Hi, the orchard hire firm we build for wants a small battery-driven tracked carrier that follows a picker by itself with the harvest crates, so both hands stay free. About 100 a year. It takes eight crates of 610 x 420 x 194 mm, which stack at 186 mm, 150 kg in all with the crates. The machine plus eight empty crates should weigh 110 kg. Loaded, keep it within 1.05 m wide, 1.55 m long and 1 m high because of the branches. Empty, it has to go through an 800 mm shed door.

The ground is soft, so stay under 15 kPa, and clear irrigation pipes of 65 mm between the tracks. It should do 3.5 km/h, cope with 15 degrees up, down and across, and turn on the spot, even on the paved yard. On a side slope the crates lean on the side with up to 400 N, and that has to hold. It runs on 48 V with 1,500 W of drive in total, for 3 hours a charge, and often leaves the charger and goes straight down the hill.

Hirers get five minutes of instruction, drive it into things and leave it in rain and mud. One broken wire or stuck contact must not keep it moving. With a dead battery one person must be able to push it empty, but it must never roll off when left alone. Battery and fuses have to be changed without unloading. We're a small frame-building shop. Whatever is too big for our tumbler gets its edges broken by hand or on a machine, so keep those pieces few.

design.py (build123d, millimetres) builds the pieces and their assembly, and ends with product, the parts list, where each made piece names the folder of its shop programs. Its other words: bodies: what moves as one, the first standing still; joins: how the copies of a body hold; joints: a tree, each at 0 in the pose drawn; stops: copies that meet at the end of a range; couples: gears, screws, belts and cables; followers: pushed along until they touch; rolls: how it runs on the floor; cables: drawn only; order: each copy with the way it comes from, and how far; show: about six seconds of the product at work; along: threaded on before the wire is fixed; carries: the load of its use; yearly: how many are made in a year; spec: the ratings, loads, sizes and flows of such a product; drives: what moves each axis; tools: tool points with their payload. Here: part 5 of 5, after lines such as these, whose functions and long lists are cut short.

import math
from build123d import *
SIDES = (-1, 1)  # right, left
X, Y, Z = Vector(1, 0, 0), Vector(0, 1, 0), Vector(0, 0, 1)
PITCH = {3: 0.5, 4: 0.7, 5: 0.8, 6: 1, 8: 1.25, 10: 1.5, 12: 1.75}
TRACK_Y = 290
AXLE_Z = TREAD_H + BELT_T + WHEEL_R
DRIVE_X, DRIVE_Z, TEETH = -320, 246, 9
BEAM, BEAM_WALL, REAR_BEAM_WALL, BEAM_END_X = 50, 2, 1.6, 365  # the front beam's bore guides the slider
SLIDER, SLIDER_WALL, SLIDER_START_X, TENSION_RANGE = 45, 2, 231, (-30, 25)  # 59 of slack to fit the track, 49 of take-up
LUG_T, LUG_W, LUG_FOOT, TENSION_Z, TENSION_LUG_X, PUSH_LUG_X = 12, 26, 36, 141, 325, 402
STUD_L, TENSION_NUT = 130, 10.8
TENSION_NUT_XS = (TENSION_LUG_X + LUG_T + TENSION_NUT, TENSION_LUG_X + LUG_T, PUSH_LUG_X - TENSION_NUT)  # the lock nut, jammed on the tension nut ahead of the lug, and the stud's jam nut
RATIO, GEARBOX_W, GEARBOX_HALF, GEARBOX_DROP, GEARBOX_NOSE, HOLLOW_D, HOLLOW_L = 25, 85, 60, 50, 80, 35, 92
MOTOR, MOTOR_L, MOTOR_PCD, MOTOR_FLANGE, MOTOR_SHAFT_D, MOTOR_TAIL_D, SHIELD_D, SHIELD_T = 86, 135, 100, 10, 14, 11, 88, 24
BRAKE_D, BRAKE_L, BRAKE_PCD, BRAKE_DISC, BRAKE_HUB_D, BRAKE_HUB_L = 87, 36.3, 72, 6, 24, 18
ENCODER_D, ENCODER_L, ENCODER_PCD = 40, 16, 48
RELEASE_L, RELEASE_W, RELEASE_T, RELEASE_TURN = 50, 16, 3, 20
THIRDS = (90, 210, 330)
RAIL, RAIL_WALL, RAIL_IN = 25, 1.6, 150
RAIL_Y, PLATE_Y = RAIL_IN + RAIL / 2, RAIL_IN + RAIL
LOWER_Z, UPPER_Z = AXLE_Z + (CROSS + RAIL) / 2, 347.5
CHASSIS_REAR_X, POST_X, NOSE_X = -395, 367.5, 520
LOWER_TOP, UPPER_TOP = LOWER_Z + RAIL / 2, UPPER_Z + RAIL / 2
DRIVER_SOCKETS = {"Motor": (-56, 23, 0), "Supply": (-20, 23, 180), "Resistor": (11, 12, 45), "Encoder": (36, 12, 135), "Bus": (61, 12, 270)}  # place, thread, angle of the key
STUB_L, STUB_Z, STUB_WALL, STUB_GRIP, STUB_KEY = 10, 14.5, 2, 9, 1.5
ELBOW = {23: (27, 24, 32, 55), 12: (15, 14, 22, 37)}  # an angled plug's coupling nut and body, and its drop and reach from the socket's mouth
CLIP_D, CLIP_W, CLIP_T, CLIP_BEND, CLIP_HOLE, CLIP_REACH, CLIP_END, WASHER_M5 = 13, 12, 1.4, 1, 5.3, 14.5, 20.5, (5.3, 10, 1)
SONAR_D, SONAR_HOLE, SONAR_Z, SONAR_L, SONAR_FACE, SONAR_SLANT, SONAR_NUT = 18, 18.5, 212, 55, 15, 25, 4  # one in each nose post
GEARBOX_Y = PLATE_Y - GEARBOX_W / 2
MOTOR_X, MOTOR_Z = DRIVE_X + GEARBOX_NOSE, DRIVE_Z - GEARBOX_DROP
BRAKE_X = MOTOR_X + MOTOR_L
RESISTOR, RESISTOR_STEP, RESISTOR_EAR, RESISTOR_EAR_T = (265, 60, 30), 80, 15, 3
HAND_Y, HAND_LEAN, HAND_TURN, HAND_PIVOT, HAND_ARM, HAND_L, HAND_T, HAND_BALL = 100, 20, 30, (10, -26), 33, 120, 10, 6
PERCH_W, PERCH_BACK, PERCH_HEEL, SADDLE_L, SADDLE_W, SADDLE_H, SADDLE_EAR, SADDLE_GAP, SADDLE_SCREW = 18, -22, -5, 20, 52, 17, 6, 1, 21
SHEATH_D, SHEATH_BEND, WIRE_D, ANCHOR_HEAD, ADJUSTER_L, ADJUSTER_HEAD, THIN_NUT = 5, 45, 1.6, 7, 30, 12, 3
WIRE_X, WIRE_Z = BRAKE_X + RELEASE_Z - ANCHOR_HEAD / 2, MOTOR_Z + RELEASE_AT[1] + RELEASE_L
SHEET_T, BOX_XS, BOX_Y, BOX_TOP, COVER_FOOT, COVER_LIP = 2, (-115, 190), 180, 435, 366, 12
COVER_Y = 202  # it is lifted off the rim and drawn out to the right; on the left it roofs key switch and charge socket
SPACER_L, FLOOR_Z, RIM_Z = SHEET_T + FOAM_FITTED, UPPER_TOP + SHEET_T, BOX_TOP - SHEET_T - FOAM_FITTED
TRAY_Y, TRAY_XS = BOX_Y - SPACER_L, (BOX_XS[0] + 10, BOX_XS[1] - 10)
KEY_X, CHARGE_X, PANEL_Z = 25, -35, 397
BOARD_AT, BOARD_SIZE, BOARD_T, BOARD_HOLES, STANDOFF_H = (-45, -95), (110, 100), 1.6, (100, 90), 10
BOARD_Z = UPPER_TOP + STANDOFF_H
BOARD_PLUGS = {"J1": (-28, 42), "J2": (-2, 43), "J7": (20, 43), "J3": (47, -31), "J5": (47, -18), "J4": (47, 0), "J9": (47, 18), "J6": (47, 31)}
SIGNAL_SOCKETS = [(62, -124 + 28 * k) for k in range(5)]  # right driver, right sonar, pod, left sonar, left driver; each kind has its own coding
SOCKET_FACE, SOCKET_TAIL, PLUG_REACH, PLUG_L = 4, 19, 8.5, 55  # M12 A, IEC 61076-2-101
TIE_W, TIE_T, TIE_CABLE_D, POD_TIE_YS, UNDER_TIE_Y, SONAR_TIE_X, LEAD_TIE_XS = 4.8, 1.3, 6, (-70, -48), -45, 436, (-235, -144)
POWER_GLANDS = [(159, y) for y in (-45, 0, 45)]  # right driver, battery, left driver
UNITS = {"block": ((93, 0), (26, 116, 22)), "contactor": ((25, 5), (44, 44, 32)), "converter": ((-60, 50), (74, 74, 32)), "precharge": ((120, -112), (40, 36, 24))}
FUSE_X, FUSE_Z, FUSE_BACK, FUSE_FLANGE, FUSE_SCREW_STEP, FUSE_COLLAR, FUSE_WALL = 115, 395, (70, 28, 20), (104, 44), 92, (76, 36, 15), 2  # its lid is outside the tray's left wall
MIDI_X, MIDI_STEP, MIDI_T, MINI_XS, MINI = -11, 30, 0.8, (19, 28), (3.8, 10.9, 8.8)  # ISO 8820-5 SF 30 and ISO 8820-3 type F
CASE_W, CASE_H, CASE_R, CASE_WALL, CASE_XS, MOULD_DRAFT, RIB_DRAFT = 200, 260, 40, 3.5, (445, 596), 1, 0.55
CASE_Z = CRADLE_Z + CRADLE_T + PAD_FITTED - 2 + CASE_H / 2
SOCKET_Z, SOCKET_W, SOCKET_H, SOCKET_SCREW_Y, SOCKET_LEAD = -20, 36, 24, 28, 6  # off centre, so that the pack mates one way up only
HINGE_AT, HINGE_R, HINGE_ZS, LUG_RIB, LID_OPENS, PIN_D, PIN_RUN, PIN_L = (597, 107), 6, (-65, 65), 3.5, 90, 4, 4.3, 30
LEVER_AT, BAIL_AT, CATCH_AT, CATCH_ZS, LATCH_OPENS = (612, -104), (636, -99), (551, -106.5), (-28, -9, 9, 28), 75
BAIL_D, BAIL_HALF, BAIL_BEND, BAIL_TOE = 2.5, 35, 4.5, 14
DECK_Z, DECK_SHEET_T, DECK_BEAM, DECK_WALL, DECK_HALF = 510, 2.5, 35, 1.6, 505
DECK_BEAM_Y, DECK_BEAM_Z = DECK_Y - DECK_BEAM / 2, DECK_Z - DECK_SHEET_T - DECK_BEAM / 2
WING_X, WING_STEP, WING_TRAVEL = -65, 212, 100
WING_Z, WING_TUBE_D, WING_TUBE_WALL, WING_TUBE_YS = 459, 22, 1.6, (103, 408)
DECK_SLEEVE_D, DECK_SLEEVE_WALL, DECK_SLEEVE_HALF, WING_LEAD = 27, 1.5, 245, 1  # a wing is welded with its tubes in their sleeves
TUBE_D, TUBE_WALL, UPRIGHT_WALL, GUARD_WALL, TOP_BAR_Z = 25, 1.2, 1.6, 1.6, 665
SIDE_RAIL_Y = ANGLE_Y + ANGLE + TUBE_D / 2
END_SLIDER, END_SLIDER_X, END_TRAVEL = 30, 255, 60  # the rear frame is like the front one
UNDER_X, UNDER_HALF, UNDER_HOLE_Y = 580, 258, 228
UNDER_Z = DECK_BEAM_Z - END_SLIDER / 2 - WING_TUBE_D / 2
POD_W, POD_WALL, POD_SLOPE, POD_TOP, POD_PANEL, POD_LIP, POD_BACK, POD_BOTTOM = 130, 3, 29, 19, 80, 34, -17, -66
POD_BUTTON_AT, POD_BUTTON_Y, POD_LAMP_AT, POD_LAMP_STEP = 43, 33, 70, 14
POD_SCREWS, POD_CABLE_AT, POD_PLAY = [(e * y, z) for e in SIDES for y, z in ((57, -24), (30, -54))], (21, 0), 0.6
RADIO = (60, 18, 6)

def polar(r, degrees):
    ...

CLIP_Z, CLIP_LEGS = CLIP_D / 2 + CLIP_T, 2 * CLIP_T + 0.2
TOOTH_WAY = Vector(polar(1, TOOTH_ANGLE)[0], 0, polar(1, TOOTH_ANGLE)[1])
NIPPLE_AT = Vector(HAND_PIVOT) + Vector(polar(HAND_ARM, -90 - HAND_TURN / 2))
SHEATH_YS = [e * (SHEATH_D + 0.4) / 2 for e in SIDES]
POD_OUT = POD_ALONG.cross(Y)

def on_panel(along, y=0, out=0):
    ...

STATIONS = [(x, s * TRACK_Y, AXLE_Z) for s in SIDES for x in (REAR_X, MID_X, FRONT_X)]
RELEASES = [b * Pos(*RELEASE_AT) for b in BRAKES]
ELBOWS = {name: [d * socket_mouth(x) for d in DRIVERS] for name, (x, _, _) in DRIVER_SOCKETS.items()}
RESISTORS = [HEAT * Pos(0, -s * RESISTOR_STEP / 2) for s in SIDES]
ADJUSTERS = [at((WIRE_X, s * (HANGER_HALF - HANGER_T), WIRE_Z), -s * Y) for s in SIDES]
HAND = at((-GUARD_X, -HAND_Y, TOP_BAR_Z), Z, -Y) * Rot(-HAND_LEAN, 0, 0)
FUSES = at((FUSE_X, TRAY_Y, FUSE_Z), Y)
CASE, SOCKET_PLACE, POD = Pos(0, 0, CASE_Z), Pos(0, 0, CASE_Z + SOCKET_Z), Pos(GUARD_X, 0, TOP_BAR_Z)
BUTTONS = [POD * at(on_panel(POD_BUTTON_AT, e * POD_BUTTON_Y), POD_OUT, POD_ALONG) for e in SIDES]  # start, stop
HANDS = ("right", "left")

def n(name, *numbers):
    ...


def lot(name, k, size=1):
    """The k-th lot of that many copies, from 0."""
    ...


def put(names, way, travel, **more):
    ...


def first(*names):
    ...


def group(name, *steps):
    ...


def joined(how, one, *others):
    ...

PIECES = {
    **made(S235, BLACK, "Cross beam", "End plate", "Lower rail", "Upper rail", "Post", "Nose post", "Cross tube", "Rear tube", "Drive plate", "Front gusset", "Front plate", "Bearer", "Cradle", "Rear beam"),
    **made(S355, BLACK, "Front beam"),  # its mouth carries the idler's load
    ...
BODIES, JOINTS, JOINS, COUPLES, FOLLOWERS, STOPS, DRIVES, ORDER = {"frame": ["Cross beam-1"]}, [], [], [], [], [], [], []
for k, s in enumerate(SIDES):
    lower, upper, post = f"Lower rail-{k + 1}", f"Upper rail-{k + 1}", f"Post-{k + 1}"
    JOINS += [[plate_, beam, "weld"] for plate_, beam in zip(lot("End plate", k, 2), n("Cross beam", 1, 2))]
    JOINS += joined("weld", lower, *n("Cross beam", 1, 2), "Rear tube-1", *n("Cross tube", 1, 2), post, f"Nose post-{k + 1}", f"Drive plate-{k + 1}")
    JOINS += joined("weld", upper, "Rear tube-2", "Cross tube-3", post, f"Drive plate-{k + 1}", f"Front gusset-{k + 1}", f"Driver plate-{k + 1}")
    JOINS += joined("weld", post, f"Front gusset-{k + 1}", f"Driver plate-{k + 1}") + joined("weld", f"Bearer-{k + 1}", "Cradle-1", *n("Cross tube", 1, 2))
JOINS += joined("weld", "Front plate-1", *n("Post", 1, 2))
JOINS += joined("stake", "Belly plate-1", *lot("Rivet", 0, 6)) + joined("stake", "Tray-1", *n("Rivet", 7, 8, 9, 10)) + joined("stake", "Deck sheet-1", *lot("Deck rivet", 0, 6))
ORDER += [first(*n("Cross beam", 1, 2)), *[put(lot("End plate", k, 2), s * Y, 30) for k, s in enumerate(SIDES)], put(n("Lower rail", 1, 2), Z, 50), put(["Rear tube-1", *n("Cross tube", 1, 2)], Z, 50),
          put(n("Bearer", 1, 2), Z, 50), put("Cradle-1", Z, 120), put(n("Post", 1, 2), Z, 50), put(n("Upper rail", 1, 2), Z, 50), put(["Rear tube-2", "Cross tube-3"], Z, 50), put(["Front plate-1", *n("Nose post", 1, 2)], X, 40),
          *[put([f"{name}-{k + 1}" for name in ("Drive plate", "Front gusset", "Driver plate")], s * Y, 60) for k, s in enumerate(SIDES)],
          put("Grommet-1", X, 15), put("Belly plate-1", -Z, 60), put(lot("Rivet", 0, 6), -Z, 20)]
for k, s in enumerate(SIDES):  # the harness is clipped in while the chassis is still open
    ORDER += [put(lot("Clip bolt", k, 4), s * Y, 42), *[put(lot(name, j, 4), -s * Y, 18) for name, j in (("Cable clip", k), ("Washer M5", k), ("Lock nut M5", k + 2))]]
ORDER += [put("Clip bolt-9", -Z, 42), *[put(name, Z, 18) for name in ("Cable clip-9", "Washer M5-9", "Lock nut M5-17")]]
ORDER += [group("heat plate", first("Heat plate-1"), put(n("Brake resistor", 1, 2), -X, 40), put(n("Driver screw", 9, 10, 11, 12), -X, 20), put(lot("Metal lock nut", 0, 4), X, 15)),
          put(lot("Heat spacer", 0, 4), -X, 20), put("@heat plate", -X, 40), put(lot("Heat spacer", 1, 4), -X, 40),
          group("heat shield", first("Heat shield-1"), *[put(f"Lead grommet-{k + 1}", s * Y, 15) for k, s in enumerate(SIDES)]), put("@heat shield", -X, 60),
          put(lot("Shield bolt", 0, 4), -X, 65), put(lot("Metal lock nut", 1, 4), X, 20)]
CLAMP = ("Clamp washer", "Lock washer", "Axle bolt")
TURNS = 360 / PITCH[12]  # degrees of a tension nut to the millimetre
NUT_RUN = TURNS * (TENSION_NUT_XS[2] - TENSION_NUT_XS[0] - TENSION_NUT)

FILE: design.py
for k, (s, hand) in enumerate(zip(SIDES, HANDS)):
    one = lambda name: f"{name}-{k + 1}"
    rear, middle, front = lot("Wheel housing", k, 3)
    nuts, way, clamp = lot("Nut M12", k, 3), s * Y, [f"{name}-{k + 13}" for name in CLAMP]
    JOINS += joined("weld", one("Rear beam"), rear, middle, one("Stay lug")) + joined("weld", one("Front beam"), middle, one("Tension lug")) + joined("weld", one("Idler slider"), front, one("Push lug"))
    JOINS += [[other, web, "weld"] for name in ("Skid", "Skid bracket") for other, web in zip(lot(name, k, 2), lot("Skid web", k, 2))]
    BODIES[f"{hand} slider"] = [one("Idler slider"), front, one("Push lug"), one("Tension stud"), nuts[2], *[c for name in ("Wheel bearing outer", "Wheel circlip", "Wheel seal") for c in lot(name, 3 * k + 2, 2)]]
    BODIES[f"{hand} lock nut"], BODIES[f"{hand} tension nut"] = [nuts[0]], [nuts[1]]
    BODIES[f"{hand} sprocket"] = [*map(one, ("Drive shaft", "Seal sleeve", "Sprocket", "Gearbox output")), *clamp, *lot("Key", k, 2), *lot("Drive bearing inner", k, 2)]
    BODIES[f"{hand} rotor"] = [*map(one, ("Motor rotor", "Gearbox input", "Brake disc", "Encoder disc"))]
    BODIES[f"{hand} release"] = release = [one("Release spindle"), one("Release lever"), f"Washer M5-{k + 10}", f"Lock nut M5-{k + 18}", one("Anchor bolt"), f"Lock nut M5-{k + 20}"]
    JOINTS += [{"name": f"{hand} drive", "type": "hinge", "on": "frame", "moves": f"{hand} sprocket", "at": [DRIVE_X, s * TRACK_Y, DRIVE_Z], "axis": [0, 1, 0]},
               {"name": f"{hand} rotor", "type": "hinge", "on": "frame", "moves": f"{hand} rotor", "at": [MOTOR_X, s * GEARBOX_Y, MOTOR_Z], "axis": [1, 0, 0]},
               {"name": f"{hand} brake release", "type": "hinge", "on": "frame", "moves": f"{hand} release", "at": list(RELEASES[k].position), "axis": [s, 0, 0], "range": [0, RELEASE_TURN]},
               {"name": f"{hand} tension nut", "type": "screw", "on": f"{hand} slider", "moves": f"{hand} tension nut", "at": [TENSION_NUT_XS[1], s * TRACK_Y, TENSION_Z], "axis": [1, 0, 0],
                "pitch": PITCH[12], "range": [-TURNS * TENSION_RANGE[1], NUT_RUN], "after": {f"{hand} lock nut": NUT_RUN}},
               {"name": f"{hand} lock nut", "type": "screw", "on": f"{hand} slider", "moves": f"{hand} lock nut", "at": [TENSION_NUT_XS[0], s * TRACK_Y, TENSION_Z], "axis": [1, 0, 0],
                "pitch": PITCH[12], "range": [0, NUT_RUN], "holds_by": nuts[:2]},
               {"name": f"{hand} tension", "type": "slide", "on": "frame", "moves": f"{hand} slider", "at": [BEAM_END_X, s * TRACK_Y, AXLE_Z], "axis": [1, 0, 0], "range": list(TENSION_RANGE)}]
    STOPS += [{"joint": f"{hand} tension", "at": end, "between": [one("Idler slider"), lot("Crush sleeve", k, 4)[3]]} for end in TENSION_RANGE]
    STOPS += [{"joint": f"{hand} tension nut", "at": NUT_RUN, "between": nuts[:2]}, {"joint": f"{hand} lock nut", "at": NUT_RUN, "between": nuts[::2]},
              {"joint": f"{hand} brake release", "at": RELEASE_TURN, "between": [release[0], one("Brake body")]}]
    COUPLES += [{"follows": f"{hand} rotor", "drive": f"{hand} drive", "ratio": RATIO, "between": [one("Gearbox input"), one("Gearbox output")], "unit": True},
                {"follows": f"{hand} brake release", "drive": "hand lever", "ratio": RELEASE_TURN / HAND_TURN, "cable": True}]
    FOLLOWERS += [{"joint": f"{hand} tension", "between": [nuts[1], one("Tension lug")], "toward": -1}]  # the track's pull, not a spring, keeps the nut on the lug
    DRIVES += [{"joint": f"{hand} drive", "by": [one("Motor stator"), one("Motor rotor")], "rated": 51, "peak": 120, "speed": 720, "brake": True}]
    JOINS += [[one("Encoder disc"), one("Motor rotor"), "press"]]
    JOINS += [[one("Shaft seal"), one("Bearing housing"), "press"], *joined("press", one("Drive shaft"), *lot("Drive bearing inner", k, 2))]

    wheels = []
    for j, place in enumerate(("rear", "middle", "front")):
        i = 3 * k + j
        pair = lambda name: lot(name, i, 2)
        axle, body = f"Wheel axle-{i + 1}", f"{hand} {place} wheel"
        BODIES[body] = [axle, *[c for name in ("Wheel bearing inner", "Wheel hub", "Wheel", *CLAMP, "Hub cap") for c in pair(name)]]
        JOINTS += [{"name": body, "type": "hinge", "on": f"{hand} slider" if place == "front" else "frame", "moves": body, "at": list(STATIONS[i]), "axis": [0, 1, 0]}]
        COUPLES += [{"follows": body, "drive": f"{hand} drive", "between": [pair("Wheel")[k], one("Sprocket")], "belt": one("Track")}]
        JOINS += joined("press", axle, *pair("Wheel bearing inner")) + joined("press", f"Wheel housing-{i + 1}", *pair("Wheel seal")) + [[cap, washer, "snap"] for cap, washer in zip(pair("Hub cap"), pair("Clamp washer"))]
        wheels += [group(f"{body} axle", first(axle), *[put([pair("Wheel bearing inner")[m], pair("Wheel bearing outer")[m]], e * Y, 40) for m, e in enumerate(SIDES)]),
                   put(pair("Wheel circlip")[0], -Y, 15), put(f"@{body} axle", Y, 80), put(pair("Wheel circlip")[1], Y, 25),
                   *[put(pair(name)[m], e * Y, 35) for m, e in enumerate(SIDES) for name in ("Wheel seal", "Wheel hub", "Wheel", *CLAMP)]]
    unit = [group(f"{hand} track unit", first(one("Rear beam")), put(rear, -X, 40), put(middle, X, 40), put(one("Front beam"), X, 40), put([one("Stay lug"), one("Tension lug")], Z, 30),
                    group(f"{hand} slider", first(one("Idler slider")), put(front, X, 40), put(one("Push lug"), Z, 30)), put(f"@{hand} slider", X, 140),
                    put(lot("Crush sleeve", k, 4), way, 60), *[put(nut, Z, 30) for nut in nuts], put(one("Tension stud"), -X, STUD_L + 5), *wheels),
              put(f"@{hand} track unit", way, 120),
              *[step for j in (0, 1) for step in (group(f"{hand} skid {j + 1}", first(lot("Skid bracket", k, 2)[j]), *[put(lot(name, k, 2)[j], -Z, 30) for name in ("Skid web", "Skid")]), put(f"@{hand} skid {j + 1}", -Z, 80))],
              put(lot("Frame bolt", k, 4), -way, 80), put(lot("Washer M10", k, 4), way, 25), put(lot("Lock nut M10", k, 4), way, 25),
            *[put(lot("Hub cap", k, 6)[m::2], e * Y, 20) for m, e in enumerate(SIDES)]]
    ORDER += [group(f"{hand} gearmotor", first(*map(one, ("Gearbox case", "Gearbox output", "Gearbox input"))), put([one("Motor stator"), one("Motor rotor")], X, 40), put(lot("Motor washer", k, 4), X, MOTOR_L), put(lot("Motor screw", k, 4), X, MOTOR_L + 60), put(one("O-ring"), X, 40),
                    put([one("Brake body"), one("Brake disc"), release[0]], X, 60), put(lot("Brake screw", k, 3), X, 50), put([one("Encoder body"), one("Encoder disc")], X, 20), put(lot("Screw M3", k, 2), X, 20),
                    group(f"{hand} tail", first(one("Tail cover")), put([one("Gland M16"), one("Spindle grommet")], X, 15), put(f"Gland nut M16-{k + 6}", -X, 100)), put(f"@{hand} tail", X, 95),
                    *[put(screw, (0, *polar(1, 120 - a)), 15) for screw, a in zip(lot("Cover screw", k, 3), THIRDS)], *[put(copy, X, 15) for copy in release[1:4]], put(release[4], -X, 15), put(release[5], X, 15)),
              {"put": [f"@{hand} gearmotor"], "path": [[0, -s * (GEARBOX_Y - 90), 0], [60, 0, 0], [0, 0, 260]]},
              group(f"{hand} bearing unit", first(one("Bearing housing")),
                    group(f"{hand} shaft", first(one("Drive shaft")), *[put([lot("Drive bearing inner", k, 2)[m], lot("Drive bearing outer", k, 2)[m]], e * way, 120) for m, e in enumerate(SIDES)]),
                    put(f"@{hand} shaft", -way, 170), put(one("Drive circlip"), -way, 110), put(one("Seal sleeve"), way, 70), put(one("Shaft seal"), way, 70), put(lot("Key", k, 2), TOOTH_WAY, 15)),
              put(f"@{hand} bearing unit", way, 200), put(n("Lock washer", *range(15 + 4 * k, 19 + 4 * k)), way, 40), put(lot("Housing screw", k, 4), way, 40), put(one("Drive stay"), way, 80), *unit]
    ORDER += [put(lot("Stay bolt", k, 2), way, 30), put(lot("Lock nut M8", k, 2), -way, 20), put(one("Sprocket"), way, 60), *[put(copy, way, 25) for copy in clamp],
              put(one("Motor driver"), way, 60), put(lot("Driver screw", k, 4), way, 20), put(lot("Lock nut M5", k, 4), -way, 15),
              {"put": [one(f"{name} plug") for name in DRIVER_SOCKETS], "path": [[0, 0, -STUB_L - 2], [0, s * 260, 0]]},
              {"put": [one("Track")], "in_place": "wound"}]  # an endless belt, worked over the wheels with the idler drawn back

# Battery case
JOINS += [*joined("press", "Battery lid-1", *lot("Pin", 0, 3)), ["Lid gasket-1", "Battery case-1", "glue"], *joined("glue", "Battery-1", *n("Pack pad", 1, 2))]
BODIES |= {"lid": ["Battery lid-1", *lot("Pin", 0, 3)], "lever": ["Latch lever-1"], "bail": ["Bail-1"]}
# The lever is raised first, which slackens the bail; then the bail is swung off its hooks and the lid opens. "after" lets the bail go first
JOINTS += [{"name": "lid", "type": "hinge", "on": "frame", "moves": "lid", "at": [*HINGE_AT, CASE_Z], "axis": [0, 0, 1], "range": [0, LID_OPENS], "after": {"bail": 60}},
           {"name": "latch", "type": "hinge", "on": "lid", "moves": "lever", "at": [*LEVER_AT, CASE_Z], "axis": [0, 0, -1], "range": [0, LATCH_OPENS], "after": {"bail": 90}},
           {"name": "bail", "type": "hinge", "on": "lever", "moves": "bail", "at": [*BAIL_AT, CASE_Z], "axis": [0, 0, 1], "slack": True}]
STOPS += [{"joint": "lid", "at": LID_OPENS, "between": ["Battery lid-1", "Battery case-1"]}, {"joint": "latch", "at": LATCH_OPENS, "between": ["Latch lever-1", "Battery lid-1"]}]
ORDER += [group("case", first("Battery case-1"), put(["Battery socket-1", *n("Battery contact", 1, 2)], -X, 60), put(n("Socket screw", 1, 2), -X, 20),
                put("Lid gasket-1", X, 20)),
          put(n("Rubber washer", 3, 4), Z, 20), {"put": ["@case"], "path": [[0, 0, 1], [260, 0, 0]]}, put(n("Rubber washer", 1, 2), Z, 250),
          *[step for k, way in enumerate((-Y, Y, -Z, -Z), 1) for step in (put(f"Case bolt-{k}", way, 25), *[
              {"put": [name], "path": [list(-way * 15), [200, 0, 0]]} for name in (f"Rubber washer-{k + 4}", f"Case washer-{k}", f"Lock nut M6-{k}")])], put("Battery-1", X, 220), put(n("Pack pad", 1, 2), X, 20),
          group("lid", first("Battery lid-1"), put("Latch lever-1", -Y, 40), put("Pin-3", Z, 70)), put("@lid", X, 70), put("Pin-1", -Z, 40), put("Pin-2", Z, 40),
          {"put": ["Bail-1"], "path": [[-BAIL_D, 0, 0], [0, -40, 0]]}]  # its legs are sprung apart over the raised lever

# Control box
SOCKETS, PLUGS = ([f"Driver {end}-1", f"Sonar {end}-1", f"Signal {end}-1", f"Sonar {end}-2", f"Driver {end}-2"] for end in ("socket", "plug"))
JOINS += joined("weld", "Tray-1", *n("Tray end", 1, 2), "Cable hanger-1") + joined("press", "Tray-1", *lot("Clinch nut", 0, 10), *lot("Standoff", 0, 4), *lot("Cover spacer", 0, 5)) + [["Box gasket-1", "Box cover-1", "glue"]]
JOINS += joined("clamp", "Fuse holder-1", "Control fuse-1", "Charge fuse-1")  # their blades stand in spring contacts
BODIES["fuse lid"] = ["Fuse lid-1"]
JOINTS += [{"name": "fuse lid", "type": "slide", "on": "frame", "moves": "fuse lid", "at": list(FUSES.position), "axis": [0, 1, 0], "range": [0, 30], "loose": True}]
ORDER += [group("control box", first("Tray-1"), put([*lot("Clinch nut", 0, 8), *lot("Standoff", 0, 4), *n("Cover spacer", 3, 4, 5)], -Z, 20), put(n("Cover spacer", 1, 2), Y, 10), put(n("Clinch nut", 9, 10), -Y, 10),
                *[put(end, e * X, 20) for end, e in zip(n("Tray end", 1, 2), SIDES)], put("Cable hanger-1", -Z, 20),
                *[step for k, s in enumerate(SIDES, 1) for step in (put(f"Adjuster nut-{k}", -s * Y, 15), put(f"Cable adjuster-{k}", -s * Y, 30), put(f"Adjuster nut-{k + 2}", s * Y, 20))],
                put([*SOCKETS, *lot("Gland M20", 0, 3)], -Z, 20), put([*lot("Gland nut M16", 0, 5), *lot("Gland nut M20", 0, 3)], Z, 20),
                put("Key switch-1", Y, 25), put("Panel nut-1", -Y, 25), put("Key switch contacts-1", -Y, 10), put("Charge socket-1", -Y, 20), put("Charge socket nut-1", Y, 20),
                put(["Control board-1", "Terminal block-1", "Contactor-1", "Converter-1", "Precharge relay-1"], Z, 70), put([*lot("Unit screw", 0, 8), *lot("Screw M3", 1, 4)], Z, 40)),
          put("@control box", Z, 110), put(n("Rivet", 7, 8, 9, 10), Z, 20), put("Fuse holder-1", Y, 50), put(n("Unit screw", 9, 10), Y, 30),
          put(n("Sonar", 1, 2), X, 60), put(n("Sonar nut", 1, 2), X, 20), put(n("Sonar nut", 3, 4), -X, 25)]

# Deck with its four sliding frames; each is MIG welded, then powder coated
SLEEVES = [*lot("Deck sleeve", 0, 4), "Clamp sleeve-1"]
for k in (0, 1):
    JOINS += joined("weld", f"Deck beam-{k + 1}", *SLEEVES, *lot("Deck tie", 0, 3), *lot("Deck ear", k, 2), *n("Weld nut", 5 + k, 8 - k, 9 + k, 12 - k))
JOINS += joined("weld", "Clamp sleeve-1", *lot("Weld nut", 0, 4))
DECK = [first(*n("Deck beam", 1, 2)), put(lot("Deck tie", 0, 3), Z, 40), put([*SLEEVES, *n("Weld nut", *range(5, 13))], -Z, 30), put(n("Weld nut", 1, 2), X, 15), put(n("Weld nut", 3, 4), -X, 15),
        *[put(lot("Deck ear", k, 2), s * Y, 20) for k, s in enumerate(SIDES)], put("Deck sheet-1", Z, 20), put(lot("Deck rivet", 0, 6), Z, 20)]
for k, (s, hand) in enumerate(zip(SIDES, HANDS)):
    angle, rail, post, tubes = f"Wing angle-{k + 1}", f"Side rail-{k + 1}", f"Rail upright-{k + 1}", [*lot("Wing tube", k, 4), f"Stop tube-{k + 1}"]
    ledge, gussets, ribs, ends, braces = f"Wing ledge-{k + 1}", lot("Wing gusset", k, 3), lot("Wing rib", k, 5), lot("Wing end", k, 2), lot("Wing brace", k, 2)
    bolts, nuts, row = lot("Lashing bolt", k, 2), lot("Lock nut M6", 2 + k, 2), tubes[::s]  # the tubes in the order of their ribs
    BODIES[f"{hand} wing"] = [angle, ledge, rail, post, *tubes, *gussets, *ribs, *ends, *braces, *bolts, *nuts]
    JOINS += joined("weld", angle, *tubes, *gussets, *ribs, *ends, *braces, ledge, rail, post) + joined("weld", rail, post, *ends) + joined("weld", ledge, *ribs) + joined("weld", post, gussets[1])
    JOINS += [[*pair, "weld"] for pair in (*zip(ribs, row), *zip(gussets, row[1:]), *zip(braces, row[::4]), *zip(braces, ends))]
    JOINTS += [{"name": f"{hand} wing", "type": "slide", "on": "frame", "moves": f"{hand} wing", "at": [WING_X, s * DECK_SLEEVE_HALF, WING_Z], "axis": [0, s, 0], "range": [-WING_TRAVEL, 0],
                "holds_by": [f"Star knob-{k + 1}", tubes[-1]]}]
    STOPS += [{"joint": f"{hand} wing", "at": end, "between": [tubes[-1], f"Stop screw-{k + 1}"]} for end in (-WING_TRAVEL, 0)]
    DECK += [group(f"{hand} wing", first(angle), put([*gussets, *ends], s * Y, 50), put(tubes, -Z, 30), put(ribs, Z, 50), put(ledge, Z, 20), put(braces, -Z, 20), put(rail, s * Y, 30), put(post, -Z, 30),
                   *[step for bolt, nut, e in zip(bolts, nuts, SIDES) for step in (put(bolt, s * e * X, 20), put(nut, -s * e * X, 12))]), put(f"@{hand} wing", s * Y, 160)]
for k, (e, end) in enumerate(((1, "front"), (-1, "rear"))):
    tube, under, guard, post, sliders, sockets = *(f"{name}-{k + 1}" for name in ("End tube", "Under tube", "Guard", "Guard post")), lot("End slider", k, 2), lot("Guard socket", k, 2)
    nuts, screws = lot("Weld nut", 6 + k, 2), lot("Stop screw", 3 + k, 2)
    BODIES[f"{end} frame"] = [tube, under, guard, post, f"Post socket-{k + 1}", *sliders, *sockets, *nuts, *screws]
    JOINS += joined("weld", tube, *sliders, *sockets, f"Post socket-{k + 1}") + joined("weld", under, *sliders) + [[post, guard, "weld"]] + [[nut, socket, "weld"] for nut, socket in zip(nuts, sockets)]
    JOINTS += [{"name": f"{end} frame", "type": "slide", "on": "frame", "moves": f"{end} frame", "at": [e * DECK_HALF, 0, DECK_BEAM_Z], "axis": [e, 0, 0], "range": [-END_TRAVEL, 0],
                "holds_by": [lot("Star knob", k + 1, 2)[0], sliders[0]]}]
    STOPS += [{"joint": f"{end} frame", "at": stop, "between": [sliders[0], lot("Stop screw", k + 1, 2)[0]]} for stop in (-END_TRAVEL, 0)]
    DECK += [group(f"{end} frame", first(*sliders), put(under, -Z, 30), put(tube, Z, 30), put(f"Post socket-{k + 1}", Z, 30), *[put(socket, s * e * Y, 30) for socket, s in zip(sockets, SIDES)], put(nuts, -e * X, 15)),
             put(f"@{end} frame", e * X, 270), group(f"{end} guard", first(guard), put(post, -Z, 30)), put(f"@{end} guard", Z, 60), put(screws, -e * X, 15)]
DECK += [put(n("Stop screw", 1, 2), -X, 15), put(n("Star knob", 1, 2), X, 15), put([*n("Stop screw", 3, 4, 5, 6), *n("Star knob", 3, 4, 5, 6)], -Z, 15)]
ORDER += [group("deck", *DECK), put("@deck", Z, 150), *[step for k, s in enumerate(SIDES) for step in (
    *[put(shim, e * X, 70) for shim, e in zip(lot("Washer M10", 4 + k, 2), SIDES)], put(lot("Deck bolt", k, 2), s * Y, 30),
    *[{"put": [nut], "path": [[0, -s * 25, 0], [e * 300, 0, 0]]} for nut, e in zip(lot("Lock nut M10", 4 + k, 2), SIDES)])]]

# Button pod
CONTACTS = ["Start button contacts-1", "Stop button contacts-1"]
BODIES["front frame"] += [*n("Grip", 1, 2), "Pod shell-1", "Pod back-1", *lot("Pod screw", 0, 4), "Start button body-1", "Stop button body-1", *n("Panel nut", 2, 3), *CONTACTS, *lot("Lamp", 0, 3), "Radio-1", "Cable bush-1", "Pod seal-1", "Tube tie-1"]
BODIES["rear frame"] += ["Tag-1"]
JOINS += [*joined("glue", "Guard-1", *n("Grip", 1, 2)), *joined("glue", "Pod shell-1", *lot("Lamp", 0, 3), "Radio-1"), ["Cable bush-1", "Pod shell-1", "snap"], *joined("clamp", "Guard-1", "Pod shell-1", "Pod back-1"),
          *joined("glue", "Pod seal-1", "Pod shell-1", "Pod back-1"), ["Tag-1", "Guard-2", "clamp"]]
for place, name in zip(BUTTONS, ("Start", "Stop")):
    BODIES[f"{name.lower()} button"] = [f"{name} button head-1"]
    JOINTS += [{"name": f"{name.lower()} button", "type": "slide", "on": "front frame", "moves": f"{name.lower()} button", "at": list(place.position), "axis": list(-POD_OUT), "range": [0, 5]}]
ORDER += [{"put": n("Grip", 1, 2), "along": "Guard-1"},
          group("pod", first("Pod shell-1"), *[put(lamp, -POD_OUT, 12) for lamp in lot("Lamp", 0, 3)], put("Radio-1", -X, 70),
                *[put([f"{name} button body-1", f"{name} button head-1"], POD_OUT, 25) for name in ("Start", "Stop")], put(n("Panel nut", 2, 3), -POD_OUT, 15), put(CONTACTS, -X, 60), put("Cable bush-1", -Z, 15)),
          put("@pod", X, 40), {"put": ["Pod seal-1"], "in_place": "poured"}, put("Pod back-1", -X, 30), put(lot("Pod screw", 0, 4), -X, 30), put("Tag-1", Z, 110)]

# Hand lever of the brake release: about 35 N at the fingers; let go, it falls back and both brakes set
BODIES["rear frame"] += ["Hand lever body-1", "Hand lever cap-1", *n("Saddle screw", 1, 2), "Post tie-1"]
BODIES["hand lever"] = ["Hand lever-1"]
HAND_PLANE = Plane(HAND * Pos(HAND_PIVOT[0], 0, HAND_PIVOT[1]))
JOINS += joined("clamp", "Guard-2", "Hand lever body-1", "Hand lever cap-1")
JOINTS += [{"name": "hand lever", "type": "hinge", "on": "rear frame", "moves": "hand lever", "at": list(HAND_PLANE.origin), "axis": list(-HAND_PLANE.y_dir), "range": [0, HAND_TURN], "holds_by": "hand"}]
STOPS += [{"joint": "hand lever", "at": end, "between": ["Hand lever-1", other]} for end, other in ((0, "Hand lever body-1"), (HAND_TURN, "Guard-2"))]
ORDER += [put(["Hand lever body-1", "Hand lever-1"], -HAND_PLANE.z_dir, 20), put("Hand lever cap-1", HAND_PLANE.z_dir, 20), put(n("Saddle screw", 1, 2), HAND_PLANE.z_dir, 25)]

# Plugs and cable ties; the fuses and the box's cover go on, and come off, with the deck in place
JOINS += joined("tie", "Cross tube-3", *n("Cable tie", 1, 2)) + [["Tube tie-1", "Under tube-1", "tie"], ["Post tie-1", "Guard post-2", "tie"]]
for k in (1, 2):
    JOINS += [[f"Cable tie-{k + 2}", f"Lower rail-{k}", "tie"], *joined("tie", f"Upper rail-{k}", *lot("Cable tie", k + 1, 2))]
ORDER += [*[{"put": [plug], "path": [[0, 0, -32], [0, -420, 0]]} for plug in PLUGS[::-1]],
          {"put": [*lot("Cable tie", 0, 8), "Tube tie-1", "Post tie-1"], "in_place": "tied"},
          put(["Main fuse-1", "Control fuse-1", "Charge fuse-1"], Y, 300), put(n("Fuse screw", 1, 2), Y, 300), put("Fuse lid-1", Y, 300),
          group("cover", first("Box cover-1"), put("Box gasket-1", -Z, 70)), {"put": ["@cover"], "path": [[0, 0, 5], [0, -BOX_Y - COVER_Y - 10, 0]]},
          put(n("Cover screw", 7, 8), -Y, 15), put(n("Cover screw", 9, 10, 11), Z, 15)]

# The load
BODIES["load"] = lot("Crate", 0, 8)
JOINS += [[f"Crate-{k + 5}", f"Crate-{k + 1}", "rests"] for k in range(4)]
JOINTS += [{"name": "unload", "type": "slide", "on": "frame", "moves": "load", "at": [0, 0, DECK_Z], "axis": [0, 0, 1], "range": [0, 200], "loose": True}]
ORDER += [put(lot("Crate", tier, 4), Z, 200) for tier in (0, 1)]


def cable(d, colour, *corners, riding=(), on="front frame", bend=None):
    """A cable along straights between corners, bent at three diameters if no radius is given; the corners whose numbers are in riding move with the body named."""
    corners = [Vector(c) for c in corners]
    ways = [(b - a).normalized() for a, b in zip(corners, corners[1:])]
    points = [(0, corners[0], ways[0])]
    for k, (corner, a, b) in enumerate(zip(corners[1:], ways, ways[1:]), 1):
        run = (bend or 3.05 * d) * math.tan(math.radians(a.get_angle(b) / 2))
        points += [(k, corner - a * run, a), (k, corner + b * run, b)]
    points += [(len(ways), corners[-1], ways[-1])]
    return {"d": d, "finish": f"{colour} rubber", "through": [[on if k in riding else "frame", list(point), list(way)] for k, point, way in points]}


def inner_wire(sheath, start, end):
    """The wire that runs through a sheath, from one (body, point) to another."""
    way = sheath["through"]
    return {"d": WIRE_D, "finish": "stainless steel", "through": [[start[0], list(start[1]), way[0][2]], *way, [end[0], list(end[1]), way[-1][2]]]}


def into_plug(name, side, lead):
    """The last two corners of a lead that runs straight into a driver's angled plug from that far inboard."""
    _, _, drop, reach = ELBOW[DRIVER_SOCKETS[name][1]]
    return [(ELBOWS[name][side > 0] * Pos(reach + back, 0, drop)).position for back in (lead, 0)]


def behind_fuses(x, z, lead=0):
    return Vector(FUSE_X + x, TRAY_Y - FUSE_BACK[2] - lead, FUSE_Z + z)


def loom(corners, offset):
    """The corners of a lead that starts that far beside a loom's middle and keeps its place in it."""
    corners = [Vector(c) for c in corners]
    ways, lead = [(b - a).normalized() for a, b in zip(corners, corners[1:])], [corners[0] + offset]
    for corner, a, b in zip(corners[1:], ways, ways[1:] + ways[-1:]):
        lead.append(lead[-1] + a * ((corner - lead[-1]).dot(a + b) / a.dot(a + b)))
    return lead


def on_unit(name, x, y):
    (ux, uy), size = UNITS[name]
    return Vector(ux + x, uy + y, FLOOR_Z + size[2])


def on_board(plug, x=0):
    return Vector(*BOARD_AT, BOARD_Z + BOARD_T) + Vector(BOARD_PLUGS[plug]) + X * x


def over(start, z, end):
    """Up from start, across at height z, and down to end."""
    (x0, y0, _), (x1, y1, _) = Vector(start), Vector(end)
    return start, (x0, y0, z), (x1, y1, z), end


def in_pod(along, y, out):
    return POD.position + on_panel(along, y, out)


# Supply
#   48 V, 37 A, 60 A for seconds: battery - terminal block - 50 A fuse - contactor - terminal block - both drivers (each limited to 30 A from the bus, 2 x 4 mm2).
#   The precharge relay bridges the contactor through its resistor for a second before that closes; with the key off or the stop button pressed both are open.
#   24 V, 5 A: the 5 A fuse - key switch - converter - control board (J1, 3 A fuse), which feeds pod, sonars, four coils and both brakes (2.1 A).
#   3.3 V, 0.5 A: regulator on the control board. Charging, 7 A to 53.3 V: socket - the 10 A fuse; its third pole tells the board to block driving (J7).
# Each motor: three phases (4 mm2, 19 A, 45 A for seconds) from its driver. Each encoder: 5 V and six signals, to its driver. Each brake: coil and release contact, to its driver.
# From 54 V, under the pack's limit of 54.6 V, each driver's chopper feeds its own brake resistor (9.6 A, 520 W). Down 15 degrees on a firm path at full speed both motors return 455 W,
# and 665 W while slowing at 1 m/s2; the two resistors are rated 800 W and take 1040 W for seconds. With a pack that stays full they warm by 60 K in five minutes of that descent,
# and after about 1 km of it a resistor's thermostat tells its driver to stop and set the brakes.
# Drivers: CAN and the safe 24 V from the board (J3, J6). Sonars: 24 V and echo (J5, J9). Radio with its lamps, start and stop button: the pod's cable (J4).
# These five cables plug into M12 sockets under the box, and each driver takes five angled plugs, no two keyed alike.
# The stop button has two channels, each of which holds in one monostable, force-guided relay on the board: one feeds K2, the contactor and the precharge relay (J2), the other lies in the return of K1.
# The safe 24 V for the drivers' torque-off inputs and the brakes runs through K1 and K2 in series, so either channel alone stops the drives and sets the brakes.
# Before each start the board reads the relays' break contacts and the contactor's mirror contact, and refuses if one has stuck.
# The carrier follows forward only, at 3.5 km/h at most, and at 0.5 m/s at most where the board's tilt sensor reads more than 3 degrees downhill. It backs and turns on the spot at 0.3 m/s at most, and only while the tag's thumb stick is held; the tag's stop key, or losing the tag, stops it.
# Without power it is pushed at the rear guard with the hand lever squeezed; a squeezed lever blocks driving.
SIGNAL_Z = UPPER_TOP - SOCKET_FACE + PLUG_REACH - PLUG_L
UPPER_WAY_Z, LOWER_WAY_Z = UPPER_Z - CLIP_REACH, LOWER_Z + CLIP_REACH
OVER_TUBE, OVER_RAIL, UNDER_TUBE, UNDER_RAIL = UPPER_TOP + TIE_CABLE_D / 2, LOWER_TOP + TIE_CABLE_D / 2, UNDER_Z - (WING_TUBE_D + TIE_CABLE_D) / 2, UPPER_Z - (RAIL + TIE_CABLE_D) / 2
KEY_BACK, CHARGE_BACK = Vector(KEY_X, TRAY_Y - 46, PANEL_Z), Vector(CHARGE_X, TRAY_Y - SHEET_T - 9, PANEL_Z)
PAIR = list(zip(SIDES, ("red", "black")))

CABLES = [cable(10.5, "black", (CASE_XS[0] - 14, 0, CASE_Z + SOCKET_Z), *over((*POWER_GLANDS[1], CASE_Z + SOCKET_Z), 420, on_unit("block", 0, 0))),
          cable(6, "red", on_unit("block", -7, 20), on_unit("block", -7, 20) + Z * 22, (70, 66, 406), behind_fuses(4, 0, 56), behind_fuses(4, 0)),
          cable(6, "red", behind_fuses(-26, 0), behind_fuses(-26, 0, 30), on_unit("contactor", 0, 55) + Z * 22, on_unit("contactor", 0, 12) + Z * 22, on_unit("contactor", 0, 12)),
          cable(6, "red", *over(on_unit("contactor", 10, -12), 418, on_unit("block", 0, -22))),
          cable(2, "red", *over(on_unit("contactor", 12, 12), 425, on_unit("precharge", -8, 8))), cable(2, "red", *over(on_unit("precharge", 8, 8), 398, on_unit("block", -6, -54))),
          cable(2, "red", behind_fuses(MINI_XS[0], 10), behind_fuses(MINI_XS[0], 10, 38), KEY_BACK + (40, -14, 18), KEY_BACK + (4, -14, 8), KEY_BACK + (4, 0, 8)),
          cable(2, "red", KEY_BACK + (-4, 0, 12), KEY_BACK + (-4, -18, 12), on_unit("converter", 15, 60) + Z * 15, on_unit("converter", 15, 28) + Z * 15, on_unit("converter", 15, 28)),
          cable(2, "black", *over(on_unit("converter", 15, 12), 426, on_unit("block", 6, 32))),
          cable(2, "red", CHARGE_BACK + (3, 0, 2), CHARGE_BACK + (3, -18, 2), (-10, 135, 422), (MINI_XS[1] + FUSE_X, 125, 422), behind_fuses(MINI_XS[1], 10, 14), behind_fuses(MINI_XS[1], 10)),
          cable(2, "black", CHARGE_BACK + (0, 0, -3), CHARGE_BACK + (0, -36, -3), (0, 105, 394), on_unit("block", -6, 54) + (-30, 10, 8), on_unit("block", -6, 54) + Z * 8, on_unit("block", -6, 54)),
          cable(2, "yellow", CHARGE_BACK + (-3, 0, 2), CHARGE_BACK + (-3, -18, 2), on_board("J7") + (0, 175, 44), on_board("J7") + Z * 44, on_board("J7")),
          *[cable(2, colour, *over(on_unit("converter", 3 * e - 10, -28), 405, on_board("J1", 2 * e))) for e, colour in PAIR],
          *[cable(2, colour, *over(on_unit(name, x, y - 2 * e), z - 1.25 * e, on_board("J2", 5 * k + 1.25 * e)))  # the contactor's coil, the precharge relay's coil, the mirror contact
            for k, (name, x, y, z) in enumerate((("contactor", -15, 8, 406), ("precharge", -8, -8, 412), ("contactor", -15, -12, 406)), -1) for e, colour in PAIR],
          *[cable(5, "grey", *over(on_board(plug), 402, (*socket, UPPER_TOP + SOCKET_TAIL))) for plug, socket in zip(("J3", "J5", "J4", "J9", "J6"), SIGNAL_SOCKETS)]]
for s, hand, power, signal, sonar, resistor in zip(SIDES, HANDS, POWER_GLANDS[::2], SIGNAL_SOCKETS[::4], SIGNAL_SOCKETS[1::2], RESISTORS):
    y, way_y, cap_x, box = s * GEARBOX_Y, s * (RAIL_IN - CLIP_Z), BRAKE_X + BRAKE_L, Vector(BRAKE_X - SHIELD_T - 5, s * GEARBOX_Y, MOTOR_Z + MOTOR / 2 + 16)
    motor, supply, load, encoder, bus = (into_plug(name, s, lead) for name, lead in zip(DRIVER_SOCKETS, (30, 68, 50, 30, 30)))
    phases = [box, box + X * 24, (-85, s * 72, 230), (-75, s * 72, 148), (-45, way_y, LOWER_WAY_Z), (62, way_y, LOWER_WAY_Z), (92, motor[0].Y, 126), motor[0] - Z * 54, *motor]
    sense = [(cap_x + ENCODER_L, y, MOTOR_Z), (25, y, MOTOR_Z), (90, s * 128, 150), (112, way_y, LOWER_WAY_Z), (153, way_y, LOWER_WAY_Z), encoder[0] - Z * 42, *encoder]
    tail = (resistor * Pos(s * (RESISTOR_EAR - RESISTOR[0] / 2), 0, RESISTOR[2] / 2)).position
    CABLES += [cable(9, "black", *over(on_unit("block", 0, power[1]), 416, (*power, 300)), supply[0] + Z * 50, *supply),
               *[cable(4.6, colour, *loom(phases, Vector(0, *polar(2.7, a)))) for a, colour in zip(THIRDS, ("red", "black", "white"))],
               cable(5, "grey", *loom(sense, Z * 1.6)), cable(3, "black", (cap_x, y, MOTOR_Z - 30), (cap_x + 23, y, MOTOR_Z - 30), (cap_x + 23, y, MOTOR_Z - 2.5), *loom(sense, Z * -2.5)[1:]),
               cable(5, "grey", (*signal, SIGNAL_Z), (*signal, 290), *[(x, way_y, z) for x, z in ((20, 290), (20, UPPER_WAY_Z - 3.9), (285, UPPER_WAY_Z - 3.9))], (285, bus[0].Y, 225), bus[0] + Z * 35, *bus),
               cable(TIE_CABLE_D, "black", tail, *[(tail.X, s * 168, z) for z in (tail.Z, UNDER_RAIL)], *[(x, s * RAIL_Y, UNDER_RAIL) for x in (LEAD_TIE_XS[0] - 20, LEAD_TIE_XS[1] + 20)], (-70, way_y + s * 2.9, UNDER_RAIL - 4),
                     *[(x, way_y + s * 2.9, z) for x, z in ((-30, UPPER_WAY_Z + 2), (300, UPPER_WAY_Z + 2), (300, 250))], (300, load[0].Y, 250), load[0] + Z * 60, *load),
               cable(TIE_CABLE_D, "black", (*sonar, SIGNAL_Z), (*sonar, 281), *[(x, way_y - s * 3.1, z) for x, z in ((12, 281), (12, UPPER_WAY_Z + 1.6), (320, UPPER_WAY_Z + 1.6), (320, 156), (392, 156))],
                     *[(x, s * RAIL_Y, z) for x, z in ((420, OVER_RAIL), (462, OVER_RAIL), (462, SONAR_Z), (NOSE_X + RAIL + SONAR_FACE - SONAR_L, SONAR_Z))])]
    # The release cable: a lined sheath from the hand lever, down the rear post, round a bight that gives with the frame's slide, and through the clip to the hanger; its wire goes on to the release lever
    start, seat = (HAND * Pos(PERCH_BACK + 8, SHEATH_YS[s > 0], NIPPLE_AT.Y)).position, (ADJUSTERS[s > 0] * Pos(0, 0, ADJUSTER_L / 2 + 4)).position
    beside, over_tube = s * (SHEATH_D + 0.4) / 2, UPPER_TOP + CLIP_Z
    sheath = cable(SHEATH_D, "black", start, (start.X, 0, start.Z), (start.X, 0, 500), (start.X, 2 * beside, 385), (-440, beside, over_tube), (-345, beside, over_tube), (-130, beside, WIRE_Z), (WIRE_X, beside, WIRE_Z), seat,
                   riding=range(4), on="rear frame", bend=SHEATH_BEND)
    CABLES += [sheath, inner_wire(sheath, ("hand lever", (HAND * Pos(NIPPLE_AT.X, SHEATH_YS[s > 0], NIPPLE_AT.Y)).position), (f"{hand} release", (WIRE_X, y, WIRE_Z)))]
POD_FOOT, POD_PLUG, POD_CORES = POD.position + (*POD_CABLE_AT, 0), SIGNAL_SOCKETS[2], in_pod(POD_PANEL - POD_WALL - RADIO[2], 0, -21)
CABLES += [cable(TIE_CABLE_D, "black", (*POD_PLUG, SIGNAL_Z), (*POD_PLUG, 280), *[(x, -96, z) for x, z in ((300, 280), (300, OVER_TUBE), (POST_X, OVER_TUBE))],
                 *[(x, -22, z) for x, z in ((POST_X, OVER_TUBE), (410, OVER_TUBE), (410, UNDER_TUBE))], (UNDER_X, -75, UNDER_TUBE),  # it gives with the frame's slide between the ties
                 *[(x, -22, z) for x, z in ((UNDER_X, UNDER_TUBE), (618, UNDER_TUBE), (618, 533), (POD_FOOT.X, 545))], POD_FOOT + Z * -90, POD_FOOT + Z * -36, POD_CORES, riding=range(8, 16)),
           *[cable(1.5, "black", POD_CORES + Y * s * k, in_pod(POD_PANEL - 18, s * (5 + 4 * k), -17 - 3 * k), in_pod(POD_BUTTON_AT + 10, s * (17 + 4 * k), -17 - 3 * k), riding=range(3))  # the start button's two cores, the stop button's four
             for s, cores in zip(SIDES, (2, 4)) for k in range(1, cores + 1)],
           *[cable(1, colour, in_pod(POD_LAMP_AT, k * POD_LAMP_STEP + e, -POD_WALL - 5), in_pod(POD_LAMP_AT + 2, k * POD_LAMP_STEP + e, -12), riding=range(3)) for k in (-1, 0, 1) for e, colour in PAIR]]

product = {
    "name": "Tracked person-following cargo carrier",
    "yearly": 100,
    "pieces": PIECES,
    "bodies": BODIES,
    "joins": JOINS,
    "joints": JOINTS,
    "stops": STOPS,
    "couples": COUPLES,
    "followers": FOLLOWERS,
    "drives": DRIVES,
    "tools": [{"on": "Deck sheet-1", "at": [0, 0, DECK_Z], "payload_kg": 150}],
    "rolls": {"along": [1, 0, 0], "wheels": [[f"{hand} rear wheel", f"Wheel-{1 + 7 * k}"] for k, hand in enumerate(HANDS)], "driven_by": "right rear wheel"},
    "cables": CABLES,
    "order": ORDER,
    "show": [{"move": {"start button": 5}, "seconds": 0.3}, {"move": {"start button": 0}, "light": True, "seconds": 0.3}, {"move": {"right drive": 450, "left drive": 450}, "seconds": 2.5},
             {"move": {"right drive": 810, "left drive": 810}, "seconds": 2.5}, {"move": {"stop button": 5}, "seconds": 0.4}],
    "carries": [{"on": ["Deck sheet-1", *n("Wing angle", 1, 2), *n("Wing ledge", 1, 2)], "newtons": 1500}],
    "spec": {"grams": 110000, "volts": 48, "watts": 1500, "run_hours": 3,
             "loads": [{"on": "Side rail-2", "newtons": 400, "way": [0, 1, 0], "at": [WING_X, SIDE_RAIL_Y, TOP_BAR_Z]}]},  # the crates lean on a rail on a 15 degree side slope
}
